To: Cell design
Subject: Kick-off, 50 Ah prismatic lithium iron phosphate cell

Builders of 12 V to 48 V battery packs for boats, cabins and light vehicles want a single 3.2 V cell that they can line up, clamp and link themselves. We plan 100,000 a year.

**Needs**
- At least 50 Ah; 50 A continuous, 150 A briefly. The cell should warm by no more than 15 K over the air at 50 A, without a fan.
- 2,000 cycles. Use from −20 to 55 °C, in damp and dusty places.
- No more than 125 × 56 × 310 mm over everything, and 2.2 kg.
- Touching cells must need no insulation between them.
- If gas builds up, the cell must release it by itself between 0.2 and 0.5 MPa, then close again.
- It must pass the UN 38.3 transport tests, including the 50 g shock.

**What it fits**
- Cells stand upright on a slotted floor, broad face to broad face, every second one turned round. They must locate each other. Rigid end plates, which the pack builder will cut to suit our cell, clamp the row whenever it is in use.
- Seven steel straps, 16 × 1 mm, run along each narrow side at 36 mm pitch, the lowest centred 25 mm above the floor. They may not stand out past the cell.
- Plated links, 2 mm thick with 6.4 mm holes, are held from above by M6 screws at 6 N m. That torque must not disturb the inside.

**Cost and making**
Parts and materials should stay under €22. We are a plastics and metal-parts shop with a dry assembly room. We have no line for coating electrodes, and won't buy one for this product.

# The design

**What the clamped row asks of the cell**

The hard case is gas pressure. If the vent opens at about 0.33 MPa, the inside of a broad face of roughly 100 × 260 mm carries 0.33 × 26,000 = 8.6 kN. A free plastic wall 3.4 mm thick, held fast at two edges 100 mm apart, would see p·b²/2t² = 0.33 × 100² / (2 × 3.4²) = 143 MPa, against about 30 MPa yield for polypropylene. So the broad faces must lean on their neighbours and the end plates. The brief promises that clamp, and the case is built round it.

The other loads are 50 A through each pole, 6 N m on each terminal, and the 50 g shock. The wet stack weighs an estimated 1.27 kg, so the shock throws it at the lid with 1.27 × 50 × 9.81 = 623 N, taken as 625 N.

**A plastic case with parallel crests**

An aluminium can is thinner and sheds heat better, but needs an insulating wrap that chafes under clamping. Polypropylene insulates by itself, resists the electrolyte and suits our presses.

A moulding core 260 mm long needs draft; I take 0.5° a side. With a flat, upright outside, the broad wall would grow from 3.3 mm at the mouth to 5.6 mm at the floor, which is slow to cool and prone to sinks. Instead the wall follows the core at 3.3 to 3.4 mm, and only four ribs and two edge lands come out to a parallel 48 mm. The ribs stand 1.4 mm high near the top and 3.3 mm near the foot. Clamped cells press evenly, and air from the slotted floor rises between them.

A tongue 3.6 × 108 × 1.4 mm on one land and a groove on the other, with 0.2 mm play a side, locate the next cell. The rear face repeats the front turned by 180°, so a cell fits either way round and one case serves every place in the row. The narrow sides have strap seats 2 mm deep and 17 mm wide at their floor.

**Fifty ampere-hours in two packs**

We buy coated foil and cut it. At 3.8 mAh/cm², 80 positives of 89 × 200 mm give 80 × 178 × 3.8 = 54.1 Ah. Negatives are 92 × 203 mm, an overhang of 1.5 mm all round, so that lithium doesn't plate on their edges. A folded separator reaches 1 mm further at the sides and 1.5 mm at top and bottom.

One pack of 80 pairs would spread its tabs over 28 mm and put 1.6 mm of foil under one weld. Two packs of 40 halve both. Each tab is 15 mm wide. At 50 A the 80 aluminium tabs, of 0.02 mm foil, carry 50/24 = 2.1 A/mm², and the 82 copper ones, of 0.012 mm foil, 50/14.8 = 3.4 A/mm². The tabs lean until they close face to face, and are welded to 15 × 1 mm leads. Inner and outer tab positions let the bundles of the two packs pass with a 1 mm gap.

The packs must also fill a tapering case. A moulded spacer has a web between them, 3.6 mm thick at the foot and 7.2 mm at the top, and cheeks beside them. Each pack then leans with its wall, and about 0.5 mm of play a face remains for swelling. Flutes in the web lead electrolyte down. A 0.2 mm film sleeve and two turns of tape hold the stack for lowering in.

The shock reaches the lid through the top insulator. With the load spread, a flat plate 3.5 mm thick would see 625 × 34/8 = 2.7 N m, or 83 MPa on the 15.6 mm left beside the tenon's slot, and twice that if the spacer's web bore it all in the middle. Flat legs, 3 mm thick and 45 mm high, would buckle at about 55 N. So a rib 2.5 mm thick and 17 mm high runs along each side of the plate and turns up the legs. With a section modulus of about 280 mm³, the plate sees 5,300/280 = 19 MPa at worst. A leg, now of about 180 mm⁴, buckles at π² × 1,300 × 180/(4 × 28²) = 740 N even with its head free, against 313 N. Four ridges of 6 × 1.2 mm top the legs. Their 24.8 mm² of tip holds 24.8 × 30 = 740 N; in a short case they crush at no more than 860 N, which ribs and legs outlast.

**Terminals that pass their torque to the lid**

Each pole enters the lid from below. Its 28 × 26 mm shoulder sits in a pocket with 0.2 mm play a side, which takes the screw torque after about 1° of turn. The thin foil tabs can follow that. The M6 hole is blind, so it can't leak. With a 2 mm link and a 1.5 mm conical washer, the 14 mm screw engages 10.5 mm.

The shoulder squeezes a 2 mm O-ring into a 1.55 mm recess, which is 22%. A plain nut would lose its grip as the plastic creeps, so a disc spring keeps about 1 kN: 2.4 MPa over the shoulder's 424 mm².

The positive pole is aluminium and the negative copper, each matching its foils, so unlike metals never meet in the electrolyte. Cost settles how they are made. Milled from 28 × 26 mm bar, a pole would turn 29 cm³ of metal into about 10 cm³. Forging avoids most of that waste, and one shape serves both metals. Stems are nickelled for the plated links.

**A vent that closes again**

A burst disc is cheap, but stays open to damp air. A spring-loaded rubber plug reseats. The spring has a rate of 7.6 N/mm and is pressed from 21.1 to 15.7 mm, giving 41 N. On a bead of 12.6 mm mean diameter that is 41/125 = 0.33 MPa, or 0.30 to 0.36 MPa across the bead's width. The cap's legs stand on the chamber floor, so preload doesn't depend on how hard someone screws it in. At 3 mm lift the gap at the hole is π × 12 × 2.7 = 102 mm². A rubber umbrella in the well keeps out water and dust. Electrolyte goes in through the same hole.

**Processes at 100,000 a year**

Case, lid, spacer, insulator, vent cap and collars are injection moulded in polypropylene, with draft and cored lumps; lid, cap and collars have threads formed in the tool. One collar tool runs red and black. Leads and plates are stamped, the sleeve is die cut, the vent's rubber pieces are compression moulded, and its spring is coiled. Separator film is bought slit to width; tape, O-rings, washers, springs for the poles, nuts and screws are bought in standard sizes.

**From bench to sealed cell**

1. Stack each pack in its separator and weld its tabs to the leads.
2. Lay both packs on the spacer; add sleeve, tape and top insulator.
3. Hold the poles in a jig and weld the leads to their feet. Fit seals, lid, washers, disc springs and nuts.
4. Lower the stack into the case and weld the lid ultrasonically. The skirt's 0.25 mm of extra stock a side melts into a shear joint.
5. Test for leaks, dry and fill.
6. Fit plug, washer, spring, cap and cover, then collars and screws.
7. Band the cells in fours between shipping plates, then give them their first charge.

**Check against the brief**

- Capacity: not shown yet. Plate area gives 54.1 Ah against 50, but the first charge uses up some lithium; the foil must still hold 3.52 mAh/cm² after that.
- Size: met, 112 × 50.8 × 279.3 mm over tongues and screw heads, of 125 × 56 × 310.
- Mass: met, about 1.9 kg of 2.2.
- 50 A and 15 K: to be tested. An estimated 2 mΩ gives 50² × 0.002 = 5 W. Uncooled, one 65-minute discharge warms the cell by about 10 K; for repeated ones, cooling within a row must be worked out. The 150 A peak is also to be tested.
- 2,000 cycles, −20 to 55 °C, damp and dust: to be tested.
- Insulation between cells: met by the case, 1.8 mm or thicker.
- Release pressure: met by calculation, 0.30 to 0.36 MPa against 0.2 to 0.5, so the spring may be 30% off. Reseating is to be tested, and so is the strength of the narrow walls, lid and weld, which the clamp doesn't back. At the top strap seat a narrow wall thins to 2.2 mm: 0.33 × 41² / (2 × 2.2²) = 57 MPa. It must be thickened, or the thicker bands between the seats shown to carry that.
- Transport tests: to be tested. By calculation the top insulator holds the 625 N of the shock. Whether its ridges crush cleanly under the welding horn in a short case is also to be tested.
- Locating and turning: met. End plates need the matching groove.
- Straps: met at 20 °C, with 1 mm to spare in width and depth. At −20 °C the top seat sinks 241 × 40 × 0.0001 = 1 mm, past its 0.5 mm of play: the upper seats must be widened.
- Links at 6 N m: to be tested, above all the thread in the softer copper pole.
- Cost: not costed. Quotes must be set against €22. Forged poles, shared shapes, bought coated foil and standard seals serve it.

I accept one trade-off: the welded cell can't be repaired, only replaced.

An unclamped cell bulges well before the vent opens, and could burst. Its free wall yields at 0.07 MPa, so gas from the first charge must be measured, and let out before unbanding. Standing alone it tips at about 10°. From first charge until they stand in their pack, cells are therefore clamped in fours between two shipping plates of aluminium 6061-T6, 108 × 260 × 10 mm, sawn from flat bar and grooved for the tongue. Seven steel bands, 16 × 0.5 mm, are drawn tight round plates and cells in the strap seats. At the brief's upper limit of 0.5 MPa a broad face pushes with 13 kN. Each side of a band then carries 13,000/14 = 930 N, or 116 MPa, and a plate bends under 6,500 × (54 − 25) = 189,000 N mm, or 44 MPa; both stay well below yield. Plates and bands add about 0.45 kg of freight a cell, and cost. They are packing, so the model of the cell leaves them out.

design.py (build123d, millimetres) builds the pieces and their assembly, and ends with product, the parts list, where each made piece names the folder of its shop programs. Its other words: bodies: what moves as one, the first standing still; joins: how the copies of a body hold; joints: a tree, each at 0 in the pose drawn; holds_by: the pair that keeps a setting, or hand, or load; flexible: thin and springy; stops: copies that meet at the end of a range; springs: their two ends; order: each copy with the way it comes from, and how far; show: about six seconds of the product at work; set: formed after fitting; comes_out: pulls right out; in_place: wound, tied or threaded where it sits; limbs: a latch, tab or flap that bends as part of its piece; yearly: how many are made in a year; spec: the ratings, loads, sizes and flows of such a product; tools: tool points with their payload; fills: oil, gas, sand, potting or vacuum in a vessel, not drawn.

FILE: design.py
"""LiFePO4 prismatic cell, 3.2 V 50 Ah, in a ribbed polypropylene case."""
from collections import namedtuple
from itertools import pairwise
from math import acos, degrees, radians, sin, tan

from build123d import *


# Case
WIDTH, THICK, HEIGHT = 112, 48, 266
NECK = 45.5  # thickness above the ribs
CORNER = 1.5
STRAPS, STRAP_PITCH, STRAP_W, STRAP_DEEP = 7, 36, 18.5, 2
RIBS, RIB_PITCH, RIB_W, RIB_TIP, FLANK = 4, 17.8, 7.6, 4.5, 20
CREST_FROM, CREST_TO, RAMP = 20, 236, 16
PANEL_W, PANEL_FLARE = 84, 4
KEY_X, KEY_L, KEY_W, KEY_H, KEY_PLAY = 48.8, 108, 3.6, 1.4, 0.2
WALL, END_WALL, FLOOR, DRAFT, MOUTH_R = 3.3, 2.7, 3.5, 0.5, 2.6
RELIEF, END_RELIEF, RELIEF_W, RELIEF_FLANK = 1.5, 0.7, 6.5, 30
CORING_L, CORING_W, CORING_PITCH, CORING_DEEP, CORING_IN = 13, 2.2, 15.5, 13, 3.4
LID_T, LID_RIB, SKIRT_T, SKIRT_H, WELD_BITE = 3, 2.5, 3, 6, 0.25

# Terminals
POLE_X, POLE_D, POLE_PROUD, CONICAL_T = 33.5, 14, 1, 1.5
COLLAR_D, COLLAR_H, COLLAR_R, BRIM_D, BRIM_T = 30, 7.5, 2, 37, 1.2
COLLAR_WALL, HUB_D, COLLAR_THREAD, FINE_PITCH, BLEND = 2.1, 19, 4, 1.5, 0.6
SCREW_D, SCREW_PITCH, SCREW_L, TAP_DEEP, DRILL_DEEP, DRILL_TIP = 6, 1, 14, 17, 20, 0.9  # ISO 261 M6
SUMP_W, SUMP_R, SUMP_DEEP, SUMP_FLOOR, BOSS_W, BOSS_R = 29.6, 8, 8, 4, 34.2, 8.5
PLAY, LOOSE = 0.2, 0.4  # a side
SEAL_CORD, GLAND_D, GLAND_DEEP = 2, 19.2, 1.55
WASHER_T, DISC_SPRING_H, NUT_T = 2.5, 1.2, 7
FOOT_W, FOOT_T, FOOT_H, FOOT_R, SHOULDER_W, SHOULDER_T, SHOULDER_R = 28, 8, 20, 2, 26, 5, 4
POLE_CHAMFER, SINK_D, STEM_THREAD = 0.5, 6.4, 16
LEAD_T, LEAD_R, LEAD_PAD, LEAD_LAP = 1, 1, 8, 12

# Vent: 41 N of preload on a 12.6 mm bead opens at 0.33 MPa; the passage is 100 mm2 or more throughout
WELL_D = 25
VENT_BAR, CUP_WALL, WELL_DEEP, VENT_D, VENT_THREAD, CHAMBER_D, VENT_DEEP = 3.3, 2.5, 8, 22, 12, 20.4, 24
FILL_D, BEAD_W, BEAD_H, BEAD_SINK = 12, 0.6, 1, 0.3
PLUG_D, PLUG_T, BACKING_T, SPIGOT_D, SPIGOT_H, LIFT = 15.6, 3, 1.6, 7.8, 3, 3
CAP_T, CAP_THREAD, CAP_BORE, SPOKES, SPOKE_W, GUIDE_W, PEG_BORE = 3, 10, 16.5, 4, 2, 3, 4
COVER_D, COVER_T, COVER_H, COVER_STEM, COVER_PRESS, COVER_FOLD = 24.2, 1, 2, 7, 0.2, 45
SPRING_D, SPRING_WIRE, SPRING_COILS, SPRING_FREE = 11, 1.4, 5, 21.1

# Stack: two packs; 80 positives of 178 cm2 at 3.8 mAh/cm2 hold 54 Ah
PAIRS, POS_T, NEG_T, FILM_T = 40, 0.18, 0.12, 0.03
POS_W, POS_H, OVERHANG, PLATE_R, STACK_W = 89, 200, 1.5, 0.8, 94
TAB_W, TAB_GAP, TAB_H, TAB_R, TAB_REACH = 15, 1, 6, 1, 22
SPACER_T, WEB_T, CHEEK_T, FLUTES, FLUTE_W, FLUTE_PITCH, TENON_W, TENON_H = 3.6, 2, 1.6, 19, 3, 5, 8, 5
INSULATOR_W, INSULATOR_T, GAS_HOLE, LEG_T, PIP_L, PIP_W, PIP_H = 24, 3.5, 6, 3, 6, 1.2, 2
EDGE_T, EDGE_H, EDGE_IN = 2.5, 17, 5.5  # the top insulator's side ribs, and their reach inward from the middle of a leg
TAPE_W, TAPE_T, TAPE_IN, SLEEVE_T, SLEEVE_R = 20, 0.05, 30, 0.2, 0.2

Plate = namedtuple("Plate", "wide high thick count")
POSITIVE = Plate(POS_W, POS_H, POS_T, PAIRS)
NEGATIVE = Plate(POS_W + 2 * OVERHANG, POS_H + 2 * OVERHANG, NEG_T, PAIRS + 1)
CASE_H = HEIGHT - LID_T
PLATE_PITCH = POS_T + NEG_T + 2 * FILM_T
PACK_T = PAIRS * PLATE_PITCH + NEG_T + 2 * FILM_T
STACK_T, STACK_H, STACK_Z = SPACER_T + 2 * PACK_T, NEGATIVE.high + 2 * OVERHANG, FLOOR + SLEEVE_T
SPACER_W, SPACER_H, FOLD_Z = STACK_W + 2 * CHEEK_T, STACK_H + LOOSE, STACK_H + TAB_H
SHOULDER_Z = HEIGHT - SUMP_DEEP - SUMP_FLOOR
FACE_Z = HEIGHT + COLLAR_H + POLE_PROUD
STEM_H = FACE_Z - SHOULDER_Z
DISC_SPRING_Z = HEIGHT - SUMP_DEEP + WASHER_T
LEAD_Y, LEAD_TOP = (FOOT_T + LEAD_T) / 2, SHOULDER_Z - FOOT_H + LEAD_LAP
CAP_Z = HEIGHT - WELL_DEEP
PLUG_Z = CAP_Z - VENT_DEEP + BEAD_H - BEAD_SINK
SPRING_Z = PLUG_Z + PLUG_T + BACKING_T
SPRING_L = CAP_Z - CAP_T - SPRING_Z

# A pack stands on its outer edge and leans with the case's draft.
PACK = Pos(0, -STACK_T / 2) * Rot(DRAFT, 0, 0) * Pos(0, PACK_T / 2)

UP = (Align.CENTER, Align.CENTER, Align.MIN)
DOWN = (Align.CENTER, Align.CENTER, Align.MAX)
STANDING = (Align.CENTER, Align.MIN)
HANGING = (Align.CENTER, Align.MAX)
INNER, OUTER = False, True


def slope(angle):
    return tan(radians(angle))


def wall_y(z):
    """The broad wall's outside, which follows the core's draft."""
    return NECK / 2 - (CREST_TO + RAMP - z) * slope(DRAFT)


def room(z, play=0):
    """Clear length and width inside the case at height z."""
    inset = play + (HEIGHT - z) * slope(DRAFT)
    return WIDTH - 2 * (STRAP_DEEP + END_WALL + inset), NECK - 2 * (WALL + inset)


def rib():
    """One rib of the rear face, running out to a point at both ends."""
    deep = THICK / 2 - wall_y(0)
    with BuildPart() as part:
        for z, y, crest in ((CREST_FROM - RAMP, wall_y(0), RIB_TIP), (CREST_FROM, THICK / 2, RIB_W),
                            (CREST_TO, THICK / 2, RIB_W), (CREST_TO + RAMP, wall_y(CREST_TO), RIB_TIP)):
            with BuildSketch(Plane.XY.offset(z)) as section:
                with Locations((0, y - deep)):
                    Trapezoid(crest + 2 * deep * slope(FLANK), deep, 90 - FLANK, align=STANDING)
                fillet(section.vertices().group_by(Axis.Y)[-1], CORNER)
        loft(ruled=True)
    return part.part


def panel():
    """The sunken field between the rear face's edge lands, flared at the foot."""
    deep = THICK / 2 - wall_y(0) + CORNER
    with BuildPart() as part:
        for z, wide in ((0, PANEL_W + 2 * PANEL_FLARE), (CREST_FROM, PANEL_W), (CREST_TO + RAMP, PANEL_W)):
            with BuildSketch(Plane.XY.offset(z)):
                with Locations((0, wall_y(z))):
                    Trapezoid(wide + 2 * deep * slope(FLANK), deep, 90 + FLANK, align=STANDING)
        loft(ruled=True)
    return part.part


def mouth():
    """The case's opening. Its corners are relieved, where lands and bands would make a lump."""
    long, wide = room(CASE_H)
    outer_l, outer_w = long + 2 * END_RELIEF, wide + 2 * RELIEF
    with BuildSketch() as outline:
        RectangleRounded(outer_l, outer_w, MOUTH_R)
        for turn, along, across, deep in ((0, outer_l, outer_w, RELIEF), (90, outer_w, outer_l, END_RELIEF)):
            with PolarLocations(0, 2, turn), Locations((0, -across / 2)):
                Trapezoid(along - 2 * RELIEF_W, deep, RELIEF_FLANK, align=STANDING, mode=Mode.SUBTRACT)
    return outline.sketch


def make_case():
    one_rib, field, opening = rib(), panel(), mouth()
    with BuildPart() as part:
        with BuildSketch(Plane.YZ):
            Polygon((0, 0), (THICK / 2, 0), (THICK / 2, CREST_TO), (NECK / 2, CREST_TO + RAMP),
                    (NECK / 2, CASE_H), (0, CASE_H), align=None)
            mirror(about=Plane.YZ)
        extrude(amount=WIDTH / 2, both=True)
        with BuildSketch(Plane.XZ):  # strap seats between the bands
            with Locations(((WIDTH - STRAP_DEEP) / 2, HEIGHT / 2)), GridLocations(0, STRAP_PITCH, 1, STRAPS):
                Trapezoid(STRAP_W, STRAP_DEEP, 90 - FLANK, rotation=90)
            mirror(about=Plane.YZ)
        extrude(amount=THICK, both=True, mode=Mode.SUBTRACT)
        fillet(part.faces().filter_by(Axis.X).edges().filter_by(Axis.Y, reverse=True), CORNER)
        with PolarLocations(0, 2):  # the rear face repeats the front
            add(field, mode=Mode.SUBTRACT)
            with GridLocations(RIB_PITCH, 0, RIBS, 1):
                add(one_rib)
        for side in (1, -1):  # a tongue and a groove key each face to the next cell or a grooved end plate
            crest = Plane((0, -side * THICK / 2, HEIGHT / 2), x_dir=(side, 0, 0), z_dir=(0, -side, 0))
            with BuildSketch(crest), Locations((-KEY_X, 0)):
                RectangleRounded(KEY_W, KEY_L, 1)
            extrude(amount=KEY_H, taper=FLANK / 2)
            with BuildSketch(crest), Locations((KEY_X, 0)):
                RectangleRounded(KEY_W + 2 * KEY_PLAY, KEY_L + 4 * KEY_PLAY, 1)
            extrude(amount=-KEY_H - KEY_PLAY, taper=FLANK / 2, mode=Mode.SUBTRACT)
        with BuildSketch(Plane.XY.offset(CASE_H)):
            add(opening)
        extrude(amount=FLOOR - CASE_H, taper=DRAFT, mode=Mode.SUBTRACT)
        with BuildSketch(), GridLocations(WIDTH - 2 * CORING_IN, CORING_PITCH, 2, 3):
            SlotOverall(CORING_L, CORING_W, rotation=90)  # the lowest bands are cored from below
        extrude(amount=CORING_DEEP, taper=2, mode=Mode.SUBTRACT)
    return part.part


def make_lid(bite=0):
    """Origin in the top face. As moulded, the skirt's upper half is `bite` larger than the mouth, for a shear weld;
    its lower half is as much smaller, to lead it in and take the melt."""
    poles, opening = GridLocations(2 * POLE_X, 0, 2, 1).locations, mouth()
    under = Plane.XY.offset(SHOULDER_Z - HEIGHT)
    with BuildPart() as part:
        with BuildSketch():
            RectangleRounded(WIDTH, NECK, CORNER)
        extrude(amount=-LID_T)
        fillet(part.edges().group_by(Axis.Z)[-1], BLEND)
        for over, deep in ((-bite, SKIRT_H), (bite, SKIRT_H / 2)):
            with BuildSketch(Plane.XY.offset(-LID_T)):
                offset(opening, over, kind=Kind.INTERSECTION)
                Rectangle(*room(CASE_H, SKIRT_T), mode=Mode.SUBTRACT)
            extrude(amount=-deep, taper=DRAFT)
        with BuildSketch():  # a rib ties the sumps to the well
            Rectangle(2 * POLE_X, LID_RIB)
        extrude(amount=-LID_T - LID_RIB)
        with BuildSketch(), Locations(poles):  # sumps for the pole nuts
            RectangleRounded(BOSS_W, BOSS_W, BOSS_R)
        extrude(amount=-SUMP_DEEP - SUMP_FLOOR - SHOULDER_T, taper=DRAFT)
        for bore, deep in ((WELL_D, WELL_DEEP), (VENT_D, WELL_DEEP + VENT_DEEP)):
            with BuildSketch():
                Circle(bore / 2 + CUP_WALL)
            extrude(amount=-deep - LID_T, taper=1)
        with BuildSketch(), Locations(poles):
            RectangleRounded(SUMP_W, SUMP_W, SUMP_R)
        extrude(amount=-SUMP_DEEP, taper=1, mode=Mode.SUBTRACT)
        fillet(part.edges(Select.LAST).group_by(Axis.Z)[0], BLEND)
        with BuildSketch(under), Locations(poles):  # pockets keep the poles from turning
            RectangleRounded(FOOT_W + 2 * PLAY, SHOULDER_W + 2 * PLAY, SHOULDER_R + PLAY)
        extrude(amount=-SHOULDER_T, taper=-DRAFT, mode=Mode.SUBTRACT)
        with BuildSketch(under), Locations(poles):  # glands for O-rings 14 x 2
            Circle(GLAND_D / 2)
        extrude(amount=GLAND_DEEP, mode=Mode.SUBTRACT)
        with Locations(poles):
            Hole(POLE_D / 2 + PLAY)
        with BuildSketch():  # vent well
            Circle(WELL_D / 2)
        extrude(amount=-WELL_DEEP, taper=1, mode=Mode.SUBTRACT)
        Hole(VENT_D / 2, WELL_DEEP + VENT_THREAD)  # M22 x 1.5
        with BuildSketch(Plane.XY.offset(-WELL_DEEP - VENT_THREAD)):  # valve chamber
            Circle(CHAMBER_D / 2)
        extrude(amount=VENT_THREAD - VENT_DEEP, taper=DRAFT, mode=Mode.SUBTRACT)
        with Locations((0, 0, -WELL_DEEP - VENT_DEEP)):  # sealing bead and fill hole
            Cone(FILL_D / 2 + 2 * BEAD_W, FILL_D / 2 + BEAD_W, BEAD_H, align=UP)
            Hole(FILL_D / 2)
    return part.part


def make_pole():
    """Origin in the shoulder's sealing face."""
    with BuildPart() as part:
        with BuildSketch(Plane.YZ) as section:  # shoulder and foot
            Rectangle(SHOULDER_W, SHOULDER_T, align=HANGING)
            Rectangle(FOOT_T, FOOT_H, align=HANGING)
            fillet(section.vertices().sort_by_distance((0, -SHOULDER_T))[:2], FOOT_R)
        extrude(amount=FOOT_W / 2, both=True)
        fillet(part.edges().filter_by(Axis.Z).group_by(Axis.Z)[-1], SHOULDER_R)
        Cylinder(POLE_D / 2, STEM_H, align=UP)  # ISO 261 M14 x 1.5
        chamfer(part.edges().sort_by(Axis.Z)[-1], POLE_CHAMFER)
        with Locations((0, 0, STEM_H)):  # blind M6 for a lug or link
            CounterBoreHole((SCREW_D - SCREW_PITCH) / 2, SCREW_D / 2, TAP_DEEP, DRILL_DEEP)
            Cone(0, SINK_D / 2, SINK_D / 2, align=DOWN, mode=Mode.SUBTRACT)
    return part.part


def make_collar():
    with BuildPart() as part:
        with BuildSketch():
            Circle(COLLAR_D / 2)
        extrude(amount=COLLAR_H, taper=1.5)
        fillet(part.edges().sort_by(Axis.Z)[-1], COLLAR_R)
        Cylinder(BRIM_D / 2, BRIM_T, align=UP)
        with BuildSketch():  # room for the nut
            Circle(COLLAR_D / 2 - COLLAR_WALL)
        extrude(amount=COLLAR_H - COLLAR_WALL, taper=1.5, mode=Mode.SUBTRACT)
        fillet(part.edges(Select.LAST).sort_by(Axis.Z)[-1], BLEND)
        with Locations((0, 0, COLLAR_H)):  # M14 x 1.5 hub
            Cylinder(HUB_D / 2, COLLAR_THREAD, align=DOWN)
            Hole(POLE_D / 2)
    return part.part


def make_vent_cap():
    """Origin in the top face. Four legs guide the plug, and stand on the chamber's floor to fix the preload."""
    with BuildPart() as part:
        Cylinder(VENT_D / 2, CAP_THREAD, align=DOWN)  # M22 x 1.5
        chamfer(part.edges().sort_by(Axis.Z)[0], FINE_PITCH / 2)
        with BuildSketch(Plane.XY.offset(-CAP_THREAD)):
            Circle(CHAMBER_D / 2 - PLAY)
        extrude(amount=CAP_THREAD - VENT_DEEP, taper=DRAFT)
        with BuildSketch(Plane.XY.offset(-VENT_DEEP)):
            Circle(CAP_BORE / 2 + (VENT_DEEP - CAP_T) * slope(DRAFT))
        extrude(amount=VENT_DEEP - CAP_T, taper=DRAFT, mode=Mode.SUBTRACT)
        with BuildSketch(Plane.XY.offset(-VENT_DEEP)):  # gas passes the plug between the legs
            Circle(VENT_D / 2)
            with PolarLocations(VENT_D / 2, SPOKES):
                Rectangle(VENT_D, GUIDE_W, mode=Mode.SUBTRACT)
        extrude(amount=VENT_DEEP - VENT_THREAD, taper=1, mode=Mode.SUBTRACT)
        with BuildSketch(Plane.XY.offset(-CAP_T)):  # outlets, which also take a pronged key
            Circle(CAP_BORE / 2)
            Circle(SPRING_D / 2 - LOOSE, mode=Mode.SUBTRACT)
            with PolarLocations(VENT_D / 2, SPOKES):
                Rectangle(VENT_D, SPOKE_W, mode=Mode.SUBTRACT)
        extrude(amount=CAP_T, taper=1, mode=Mode.SUBTRACT)
        with BuildSketch(Plane.XY.offset(-CAP_T)):  # this peg centres the spring and stops the plug
            Circle(SPIGOT_D / 2)
        extrude(amount=SPIGOT_H + LIFT - SPRING_L, taper=1)
        with BuildSketch():  # takes the cover's stem
            Circle(PEG_BORE / 2)
        extrude(amount=-COVER_STEM - CAP_T, taper=DRAFT, mode=Mode.SUBTRACT)
    return part.part


def make_vent_plug():  # drawn free, with the bead sunk into its face
    with BuildPart() as part:
        Cylinder(PLUG_D / 2, PLUG_T, align=UP)
        with BuildSketch(Plane.XY.offset(PLUG_T)):
            Circle(SPIGOT_D / 2)
        extrude(amount=BACKING_T + SPIGOT_H, taper=2)
    return part.part


def make_vent_cover():
    """An umbrella, drawn free. Its lip presses on the well's floor against water and dust, and gas folds it up."""
    stem, hub, lip = PEG_BORE / 2 + COVER_PRESS, SPIGOT_D / 2, COVER_D / 2
    with BuildPart() as part:
        with BuildSketch(Plane.XZ):
            Polygon((0, -COVER_STEM), (stem - BLEND, -COVER_STEM), (stem, COVER_T - COVER_STEM), (stem, 0), (hub, 0),
                    (hub, COVER_H - COVER_T), (lip - BLEND, -COVER_PRESS), (lip, -COVER_PRESS),
                    (lip, COVER_T - COVER_PRESS), (hub, COVER_H), (0, COVER_H), align=None)
        revolve()
    return part.part


def lean(kind):
    """The angle from upright at which the tabs of a pack close up, face to face, into one bundle."""
    return degrees(acos(kind.thick / PLATE_PITCH))


def tab_x(kind, outer):
    """Each pack has an outer tab at +x and an inner one at -x, so that the bundles of the two packs pass each other."""
    flush = (kind.wide - TAB_W) / 2
    return flush if outer else TAB_W + TAB_GAP - flush


def make_plate(kind, outer):
    """LiFePO4 on 0.02 aluminium foil, or graphite on 0.012 copper foil. The long bare tab is combed toward +y."""
    with BuildPart() as part:
        with BuildSketch(Plane.XZ) as outline:
            with Locations((0, STACK_H / 2)):
                Rectangle(kind.wide, kind.high)
            with Locations((tab_x(kind, outer), STACK_H)):
                Rectangle(TAB_W, TAB_H, align=HANGING)
            fillet(outline.vertices().sort_by(Axis.Y)[:-2], PLATE_R)
        extrude(amount=kind.thick / 2, both=True)
        with BuildSketch(Plane.YZ.offset(tab_x(kind, outer))):
            with BuildLine():
                FilletPolyline((0, STACK_H), (0, FOLD_Z), (TAB_REACH, FOLD_Z + TAB_REACH / slope(lean(kind))), radius=TAB_R)
            trace(line_width=kind.thick)
        extrude(amount=TAB_W / 2, both=True)
    return part.part


def make_separator():
    """One strip folded zigzag: negatives lie in the folds open to +x, positives in the others."""
    with BuildPart() as part:
        with BuildSketch():
            Rectangle(STACK_W, PACK_T)
            for shift, count, thick in ((FILM_T, PAIRS + 1, NEG_T), (-FILM_T, PAIRS, POS_T)):
                with Locations((shift, 0)), GridLocations(0, PLATE_PITCH, 1, count):
                    Rectangle(STACK_W, thick, mode=Mode.SUBTRACT)
        extrude(amount=STACK_H)
    return part.part


def lead_z(kind):
    """The height of a lead's bend when its pad lies on the bundle's top tab."""
    fold = (PACK * Pos(0, (1 - kind.count) / 2 * PLATE_PITCH, FOLD_Z)).position
    angle = radians(lean(kind) - DRAFT)
    return STACK_Z + fold.Z + (LEAD_Y - fold.Y) / tan(angle) + (kind.thick + LEAD_T) / 2 / sin(angle)


def make_lead(kind):
    """Every tab of a pack laps 7 mm under the pad; the upright lies on the pole's foot. Origin in the bend."""
    with BuildPart() as part:
        with BuildSketch(Plane.YZ):
            with BuildLine():
                pad = Vector(0, -LEAD_PAD).rotate(Axis.Z, DRAFT - lean(kind))
                FilletPolyline(pad, (0, 0), (0, LEAD_TOP - lead_z(kind)), radius=LEAD_R + LEAD_T / 2)
            trace(line_width=LEAD_T)
        extrude(amount=TAB_W / 2, both=True)
    return part.part


def make_top_insulator():
    """Lies on the spacer, under the fill hole. Its legs reach the lid's skirt, and hold the stack down."""
    wide, high = room(STACK_Z + SPACER_H, LOOSE)[1], CASE_H - SKIRT_H - PIP_H - STACK_Z - SPACER_H
    with BuildPart() as part:
        with BuildSketch():
            Rectangle(INSULATOR_W, wide - LEG_T)
        extrude(amount=INSULATOR_T, taper=DRAFT)
        with BuildSketch(Plane.XY.offset(INSULATOR_T)):
            Rectangle(TENON_W + 2 * PLAY, WEB_T + 2 * PLAY)
            with GridLocations(2 * GAS_HOLE, wide / 2, 2, 2):  # electrolyte runs down and gas rises here
                Circle(GAS_HOLE / 2)
        extrude(amount=-INSULATOR_T, taper=DRAFT, mode=Mode.SUBTRACT)
        with BuildSketch(), GridLocations(0, wide - LEG_T, 1, 2):
            Rectangle(INSULATOR_W, LEG_T)
        extrude(amount=high, taper=DRAFT)
        with BuildSketch(), GridLocations(INSULATOR_W - EDGE_T, 0, 2, 1):  # side ribs carry a 50 g shock
            Rectangle(EDGE_T, wide - LEG_T)
        extrude(amount=EDGE_H, taper=DRAFT)
        with BuildSketch(), GridLocations(INSULATOR_W - EDGE_T, wide - LEG_T - EDGE_IN, 2, 2):  # and keep the legs from buckling
            Rectangle(EDGE_T, EDGE_IN)
        extrude(amount=high, taper=DRAFT)
        with BuildSketch(Plane.XY.offset(high)), GridLocations(INSULATOR_W / 2, wide - LEG_T, 2, 2):
            Rectangle(PIP_L, PIP_W)  # these ridges hold the shock, but crush in a short case
        extrude(amount=PIP_H, taper=2)
    return part.part


def make_spacer():
    """Fills the case's draft both ways: the web between the packs, the cheeks beside them. Nothing is preloaded."""
    with BuildPart() as part:
        with BuildSketch(Plane.XZ):
            Trapezoid(SPACER_W + 2 * SPACER_H * slope(DRAFT), SPACER_H, 90 + DRAFT, align=STANDING)
        extrude(amount=STACK_T, taper=DRAFT)
        split(bisect_by=Plane(PACK * Plane.XZ.offset(PACK_T / 2).location), keep=Keep.BOTTOM)
        with BuildSketch(PACK):  # the pack's bed
            Trapezoid(STACK_W + 2 * PACK_T * slope(DRAFT), PACK_T, 90 - DRAFT)
        extrude(amount=HEIGHT, both=True, mode=Mode.SUBTRACT)
        with BuildSketch(Plane.XZ.offset(WEB_T / 2)), GridLocations(FLUTE_PITCH, 0, FLUTES, 1):
            Rectangle(FLUTE_W, 2 * HEIGHT)  # flutes core the web and lead the electrolyte down
        extrude(amount=PACK_T, taper=-2, mode=Mode.SUBTRACT)
        mirror(about=Plane.XZ)
        with Locations((0, 0, SPACER_H)):  # locates the top insulator
            Box(TENON_W, WEB_T, 2 * TENON_H)
    return part.part


def make_sleeve():  # film folded under the stack and up both broad faces
    low, high = ((STACK_T + SLEEVE_T) / 2 + z * slope(DRAFT) for z in (0, STACK_H))
    with BuildPart() as part:
        with BuildSketch(Plane.YZ):
            with BuildLine():
                FilletPolyline((-high, STACK_H), (-low, -SLEEVE_T / 2), (low, -SLEEVE_T / 2), (high, STACK_H),
                               radius=SLEEVE_R + SLEEVE_T / 2)
            trace(line_width=SLEEVE_T)
        extrude(amount=SPACER_W / 2, both=True)
    return part.part


def make_tape(z):  # wound round sleeve and cheeks at this height of the stack
    grown = 2 * (z + TAPE_W / 2) * slope(DRAFT)
    with BuildPart() as part:
        for more, mode in ((2 * TAPE_T, Mode.ADD), (0, Mode.SUBTRACT)):
            with BuildSketch(Plane.XY.offset(TAPE_W / 2)):
                Rectangle(SPACER_W + grown + more, STACK_T + 2 * SLEEVE_T + grown + more)
            extrude(amount=-TAPE_W, taper=DRAFT, mode=mode)
    return part.part


def ring(bore, outside, high):
    with BuildPart() as part:
        Cylinder(outside / 2, high, align=UP)
        Hole(bore / 2)
    return part.part


def make_vent_spring():
    return ring(SPRING_D - 2 * SPRING_WIRE, SPRING_D, SPRING_L)


def make_pole_washer():  # ISO 7089 M14
    return ring(15, 28, WASHER_T)


def make_vent_washer():  # ISO 7089 M8, spreads the spring's load over the plug
    return ring(8.4, 16, BACKING_T)


def make_spring_washer():  # conical, DIN 6796 M6, pressed flat
    return ring(6.4, 14, CONICAL_T)


def make_disc_spring():  # DIN 2093 B 28, pressed from 1.8 to 1.2 high: keeps 1 kN on the lid as it creeps
    bore, outside, thick = 14.2, 28, 1
    with BuildPart() as part:
        with BuildSketch(Plane.XZ):
            Polygon((outside / 2, 0), (outside / 2, thick), (bore / 2, DISC_SPRING_H), (bore / 2, DISC_SPRING_H - thick), align=None)
        revolve()
    return part.part


def make_pole_seal():  # O-ring 14 x 2, drawn free, squeezed 22%
    with BuildPart() as part:
        Torus((POLE_D + SEAL_CORD) / 2, SEAL_CORD / 2)
    return part.part


def make_pole_nut():  # ISO 8675 M14 x 1.5
    flats = 21
    with BuildPart() as part:
        with BuildSketch():
            RegularPolygon(flats / 2, 6, major_radius=False)
            Circle(POLE_D / 2, mode=Mode.SUBTRACT)
        extrude(amount=NUT_T)
    return part.part


def make_terminal_screw():  # ISO 7380 M6
    head_d, head_h, rim, crown_d, key, key_deep = 10.5, 3.3, 0.5, 5, 4, 2.1
    with BuildPart() as part:
        with BuildSketch(Plane.XZ):
            with BuildLine():
                side = Polyline((crown_d / 2, head_h), (0, head_h), (0, 0), (head_d / 2, 0), (head_d / 2, rim))
                RadiusArc(side @ 0, side @ 1, head_d / 2)
            make_face()
        revolve()
        Cylinder(SCREW_D / 2, SCREW_L, align=DOWN)
        with BuildSketch(Plane.XY.offset(head_h)):
            RegularPolygon(key / 2, 6, major_radius=False)
        extrude(amount=-key_deep, mode=Mode.SUBTRACT)
    return part.part


def pack(turn):
    """The front pack's place; the rear one is turned by 180."""
    return Pos(0, 0, STACK_Z) * Rot(0, 0, turn) * PACK


def plates(kind, outer, turn):
    """The like plates of a pack, from the wall inward."""
    plate = make_plate(kind, outer)
    return [pack(turn) * place * plate for place in GridLocations(0, PLATE_PITCH, 1, kind.count)]


def lead_place(kind, outer, turn):
    return Rot(0, 0, turn) * Pos(tab_x(kind, outer), LEAD_Y, lead_z(kind))


def on_poles(z):
    return [Pos(x, 0, z) for x in (-POLE_X, POLE_X)]


if __name__ == "__main__":
    pole, collar, separator = make_pole(), make_collar(), make_separator()
    assembly = Compound(children=[
        Pos(0, 0, 0) * make_case(),  # Case-1
        Pos(0, 0, HEIGHT) * make_lid(),  # Lid-1
        Pos(-POLE_X, 0, SHOULDER_Z) * pole,  # Positive pole-1
        Pos(POLE_X, 0, SHOULDER_Z) * pole,  # Negative pole-1
        Pos(-POLE_X, 0, HEIGHT) * collar,  # Red collar-1
        Pos(POLE_X, 0, HEIGHT) * collar,  # Black collar-1
        *[place * make_pole_seal() for place in on_poles(SHOULDER_Z + GLAND_DEEP / 2)],  # Pole seal
        *[place * make_pole_washer() for place in on_poles(HEIGHT - SUMP_DEEP)],  # Pole washer
        *[place * make_disc_spring() for place in on_poles(DISC_SPRING_Z)],  # Disc spring
        *[place * make_pole_nut() for place in on_poles(DISC_SPRING_Z + DISC_SPRING_H)],  # Pole nut
        *[place * make_spring_washer() for place in on_poles(FACE_Z)],  # Spring washer
        *[place * make_terminal_screw() for place in on_poles(FACE_Z + CONICAL_T)],  # Terminal screw
        Pos(0, 0, PLUG_Z) * make_vent_plug(),  # Vent plug-1
        Pos(0, 0, PLUG_Z + PLUG_T) * make_vent_washer(),  # Vent washer-1
        Pos(0, 0, SPRING_Z) * make_vent_spring(),  # Vent spring-1
        Pos(0, 0, CAP_Z) * make_vent_cap(),  # Vent cap-1
        Pos(0, 0, CAP_Z) * make_vent_cover(),  # Vent cover-1
        lead_place(POSITIVE, INNER, 0) * make_lead(POSITIVE),  # Positive lead-1
        lead_place(NEGATIVE, OUTER, 0) * make_lead(NEGATIVE),  # Negative lead-1
        lead_place(POSITIVE, OUTER, 180) * make_lead(POSITIVE),  # Positive lead-2
        lead_place(NEGATIVE, INNER, 180) * make_lead(NEGATIVE),  # Negative lead-2
        *plates(POSITIVE, INNER, 0),  # Front positive plate
        *plates(NEGATIVE, OUTER, 0),  # Front negative plate
        *plates(POSITIVE, OUTER, 180),  # Rear positive plate
        *plates(NEGATIVE, INNER, 180),  # Rear negative plate
        *[pack(turn) * Rot(0, 0, turn) * separator for turn in (0, 180)],  # Separator
        Pos(0, 0, STACK_Z) * make_spacer(),  # Spacer-1
        Pos(0, 0, STACK_Z) * make_sleeve(),  # Sleeve-1
        Pos(0, 0, STACK_Z + TAPE_IN) * make_tape(TAPE_IN),  # Lower stack tape-1
        Pos(0, 0, STACK_Z + STACK_H - TAPE_IN) * make_tape(STACK_H - TAPE_IN),  # Upper stack tape-1
        Pos(0, 0, STACK_Z + SPACER_H) * make_top_insulator(),  # Top insulator-1
    ])


def copies(name, count=2):
    return [f"{name}-{i + 1}" for i in range(count)]


def stacking(number, side, way):
    """Plates are laid on each other in turn; their tabs are gathered and welded while the pack lies free on the bench."""
    for i in range(PAIRS + 1, 0, -1):
        if i <= PAIRS:
            yield {"put": [f"{side} positive plate-{i}"], "from": way, "travel": TAB_REACH}
        yield {"put": [f"{side} negative plate-{i}"], "from": way, "travel": TAB_REACH}
    yield {"put": [f"Separator-{number}"], "in_place": "wound"}  # folded over each plate as it is laid
    yield {"put": [f"Positive lead-{number}", f"Negative lead-{number}"], "from": ABOVE, "travel": 10}


def current_welds(number, side):
    """Two ultrasonic lap welds a lead: 5 x 12 through the whole bundle into its pad, then 6 x 9 through it into the foot."""
    for sign, kind in (("Positive", POSITIVE), ("Negative", NEGATIVE)):
        layers = [f"{sign} pole-1", f"{sign} lead-{number}", *copies(f"{side} {sign.lower()} plate", kind.count)]
        yield from ([*pair, "weld"] for pair in pairwise(layers))


def lip(name, side):
    """The half of the vent's umbrella that gas folds up on this side of its hub."""
    y0, y1 = sorted((side * SPIGOT_D / 2, side * COVER_D))
    return {"name": name, "of": "Vent cover-1", "box": [[-COVER_D, y0, -COVER_T], [COVER_D, y1, COVER_H]],
            "at": [0, side * SPIGOT_D / 2, CAP_Z + COVER_H - COVER_T / 2], "axis": [side, 0, 0], "range": [0, COVER_FOLD]}


def thread(male, d, top, length, pitch=FINE_PITCH):
    return {"male": male, "d": d, "pitch": pitch, "from": [0, 0, top], "to": [0, 0, top - length]}


POLE_THREADS = [thread(True, POLE_D, STEM_H, STEM_THREAD), thread(False, SCREW_D, STEM_H, TAP_DEEP, SCREW_PITCH)]
COLLAR_THREADS = [thread(False, POLE_D, COLLAR_H, COLLAR_THREAD)]
LID_THREADS = [thread(False, VENT_D, -WELL_DEEP, VENT_THREAD)]
CAP_THREADS = [thread(True, VENT_D, 0, CAP_THREAD)]
TAPES = ["Lower stack tape-1", "Upper stack tape-1"]
TAPE = {"bought": "polyester adhesive tape 0.05 x 20", "material": "PET", "finish": "green plastic", "grams": 0.4, "flexible": True}
VENTING = {"vent": LIFT, "front lip": COVER_FOLD, "rear lip": COVER_FOLD}
BLUE = "#3a68b8 plastic"
ABOVE, BELOW, FRONT, REAR = [0, 0, 1], [0, 0, -1], [0, -1, 0], [0, 1, 0]
product = {
    "name": "LiFePO4 prismatic cell 3.2 V 50 Ah",
    "yearly": 100000,
    "pieces": {
        "Case": {"folder": "case", "material": "PP", "finish": BLUE},
        "Lid": {"folder": "lid", "material": "PP", "finish": BLUE, "threads": LID_THREADS, "set": True},
        "Positive pole": {"folder": "positive_pole", "material": "aluminium 6061-T6", "finish": "nickel", "threads": POLE_THREADS},
        "Negative pole": {"folder": "negative_pole", "material": "copper ETP", "finish": "nickel", "threads": POLE_THREADS},
        "Red collar": {"folder": "collar", "material": "PP", "finish": "#b0222c plastic", "threads": COLLAR_THREADS},
        "Black collar": {"folder": "collar", "material": "PP", "finish": "black plastic", "threads": COLLAR_THREADS},
        "Vent plug": {"folder": "vent_plug", "material": "rubber EPDM", "finish": "black rubber"},
        "Vent spring": {"folder": "vent_spring", "material": "stainless steel 304", "finish": "stainless steel"},
        "Vent cap": {"folder": "vent_cap", "material": "PP", "finish": BLUE, "threads": CAP_THREADS},
        "Vent cover": {"folder": "vent_cover", "material": "rubber EPDM", "finish": "blue rubber"},
        "Positive lead": {"folder": "positive_lead", "material": "aluminium 1350", "finish": "aluminium"},
        "Negative lead": {"folder": "negative_lead", "material": "copper ETP", "finish": "copper"},
        "Front positive plate": {"folder": "front_positive_plate", "material": "aluminium 1350", "finish": "aluminium"},
        "Rear positive plate": {"folder": "rear_positive_plate", "material": "aluminium 1350", "finish": "aluminium"},
        "Front negative plate": {"folder": "front_negative_plate", "material": "copper ETP", "finish": "copper"},
        "Rear negative plate": {"folder": "rear_negative_plate", "material": "copper ETP", "finish": "copper"},
        "Spacer": {"folder": "spacer", "material": "PP", "finish": "white plastic"},
        "Top insulator": {"folder": "top_insulator", "material": "PP", "finish": "white plastic"},
        "Sleeve": {"folder": "sleeve", "material": "PP", "finish": "white plastic"},
        "Separator": {"bought": f"microporous PP separator film {FILM_T} x {STACK_H:g}", "material": "PP", "finish": "white plastic", "grams": 26, "flexible": True},
        "Lower stack tape": TAPE,
        "Upper stack tape": TAPE,
        "Pole seal": {"bought": "ORING 14x2", "material": "rubber EPDM"},
        "Pole washer": {"bought": "ISO7089 M14", "material": "stainless steel 304", "finish": "stainless steel"},
        "Disc spring": {"bought": "disc spring DIN 2093 B 28 x 14.2 x 1", "material": "stainless spring steel 301", "finish": "stainless steel"},
        "Pole nut": {"bought": "thin nut ISO 8675 M14x1.5", "material": "stainless steel 304", "finish": "stainless steel",
                     "threads": [thread(False, POLE_D, NUT_T, NUT_T)]},
        "Vent washer": {"bought": "ISO7089 M8", "material": "stainless steel 304", "finish": "stainless steel"},
        "Spring washer": {"bought": "conical spring washer DIN 6796 M6", "material": "stainless spring steel 301", "finish": "stainless steel"},
        "Terminal screw": {"bought": f"ISO7380 M{SCREW_D}x{SCREW_L}", "material": "stainless steel 304", "finish": "stainless steel"},
    },
    "bodies": {"cell": ["Case-1"], "plug": ["Vent plug-1", "Vent washer-1"],
               "positive screw": ["Terminal screw-1"], "negative screw": ["Terminal screw-2"]},
    "joins": [
        ["Lid-1", "Case-1", "weld"],  # ultrasonic shear joint all round; the horn bears on the lid's edge, 3 mm above it
        ["Pole nut-1", "Positive pole-1", "glue"], ["Pole nut-2", "Negative pole-1", "glue"],  # thread locker
        *current_welds(1, "Front"), *current_welds(2, "Rear"),
        *[[tape, "Sleeve-1", "tie"] for tape in TAPES],  # wound round, and stuck on its own end
        ["Vent cover-1", "Vent cap-1", "press"],
    ],
    "joints": [
        {"name": "vent", "type": "slide", "on": "cell", "moves": "plug", "at": [0, 0, PLUG_Z], "axis": ABOVE,
         "range": [0, LIFT], "holds_by": "load"},
        *[{"name": name, "type": "screw", "on": "cell", "moves": name, "at": [x, 0, FACE_Z], "axis": ABOVE,
           "pitch": SCREW_PITCH, "range": [0, 360 * SCREW_L / SCREW_PITCH], "comes_out": True}
          for name, x in (("positive screw", -POLE_X), ("negative screw", POLE_X))],
    ],
    "limbs": [lip("front lip", -1), lip("rear lip", 1)],
    "stops": [{"joint": "vent", "at": 0, "between": ["Vent plug-1", "Lid-1"]},
              {"joint": "vent", "at": LIFT, "between": ["Vent plug-1", "Vent cap-1"]}],
    "springs": [{"copy": "Vent spring-1", "from": ["plug", [0, 0, SPRING_Z]], "to": ["cell", [0, 0, CAP_Z - CAP_T]]}],
    "fills": [{"in": "Case-1", "of": "LiPF6 carbonate electrolyte", "litres": 0.26}],
    "order": [
        {"put": ["Case-1"]},
        {"group": "stack", "steps": [
            {"put": ["Spacer-1"]},
            {"group": "front pack", "steps": [*stacking(1, "Front", FRONT)]},
            {"put": ["@front pack"], "from": FRONT, "travel": 50},
            {"group": "rear pack", "steps": [*stacking(2, "Rear", REAR)]},
            {"put": ["@rear pack"], "from": REAR, "travel": 50},
            {"put": ["Sleeve-1"], "from": BELOW, "travel": HEIGHT},
            {"put": TAPES, "in_place": "wound"},
            {"put": ["Top insulator-1"], "from": ABOVE, "travel": 50},
            # A jig holds the poles at their height; the leads swing aside on their tabs, and are closed on the feet to weld.
            {"put": ["Positive pole-1", "Negative pole-1"], "from": ABOVE, "travel": 30},
            {"put": copies("Pole seal"), "from": ABOVE, "travel": 25},
            {"put": ["Lid-1"], "from": ABOVE, "travel": 50},
            {"put": copies("Pole washer"), "from": ABOVE, "travel": 20},
            {"put": copies("Disc spring"), "from": ABOVE, "travel": 20},
            {"put": copies("Pole nut"), "from": ABOVE, "travel": 20},  # 0.4 of a turn after the shoulder seats
        ]},
        {"put": ["@stack"], "from": ABOVE, "travel": HEIGHT},  # lowered in with 0.5 of play a face; then welded, dried and filled
        {"put": ["Vent plug-1"], "from": ABOVE, "travel": 40},
        {"put": ["Vent washer-1"], "from": ABOVE, "travel": 40},
        {"put": ["Vent spring-1"], "from": ABOVE, "travel": 40},
        {"put": ["Vent cap-1"], "from": ABOVE, "travel": 40},
        {"put": ["Vent cover-1"], "from": ABOVE, "travel": 20},
        {"put": ["Red collar-1", "Black collar-1"], "from": ABOVE, "travel": 15},
        {"put": copies("Spring washer"), "from": ABOVE, "travel": 10},
        {"put": copies("Terminal screw"), "from": ABOVE, "travel": 20},
    ],
    "show": [
        {"move": {"positive screw": 2160, "negative screw": 2160}, "seconds": 2},
        {"move": {"positive screw": 0, "negative screw": 0}, "seconds": 2},
        {"move": VENTING, "seconds": 1},
        {"move": dict.fromkeys(VENTING, 0), "seconds": 1},
    ],
    "spec": {
        "size": [WIDTH, THICK + 2 * KEY_H, 279],
        "grams": 1900,
        "volts": 3.2, "amps": 50, "hz": 0, "ka": 1.6, "watts_lost": 5, "cooling": "AN",
        "mates": [["Positive pole-1", "M6"], ["Negative pole-1", "M6"], ["Case-1", "tongue and groove of the next cell"]],
        "loads": [{"in": "Case-1", "bar": VENT_BAR}],  # with the broad faces clamped between the pack's grooved end plates
        "swap": {"pull": ABOVE, "grip": "Case-1", "live": False, "tools": True},  # off load; the poles keep their 3.2 V
        "flows": [{"of": "gas", "bar": VENT_BAR, "in": [0, 0, PLUG_Z - 2], "out": [0, 0, HEIGHT - 1],
                   "open": VENTING, "shut": {"vent": 0}}],
    },
}
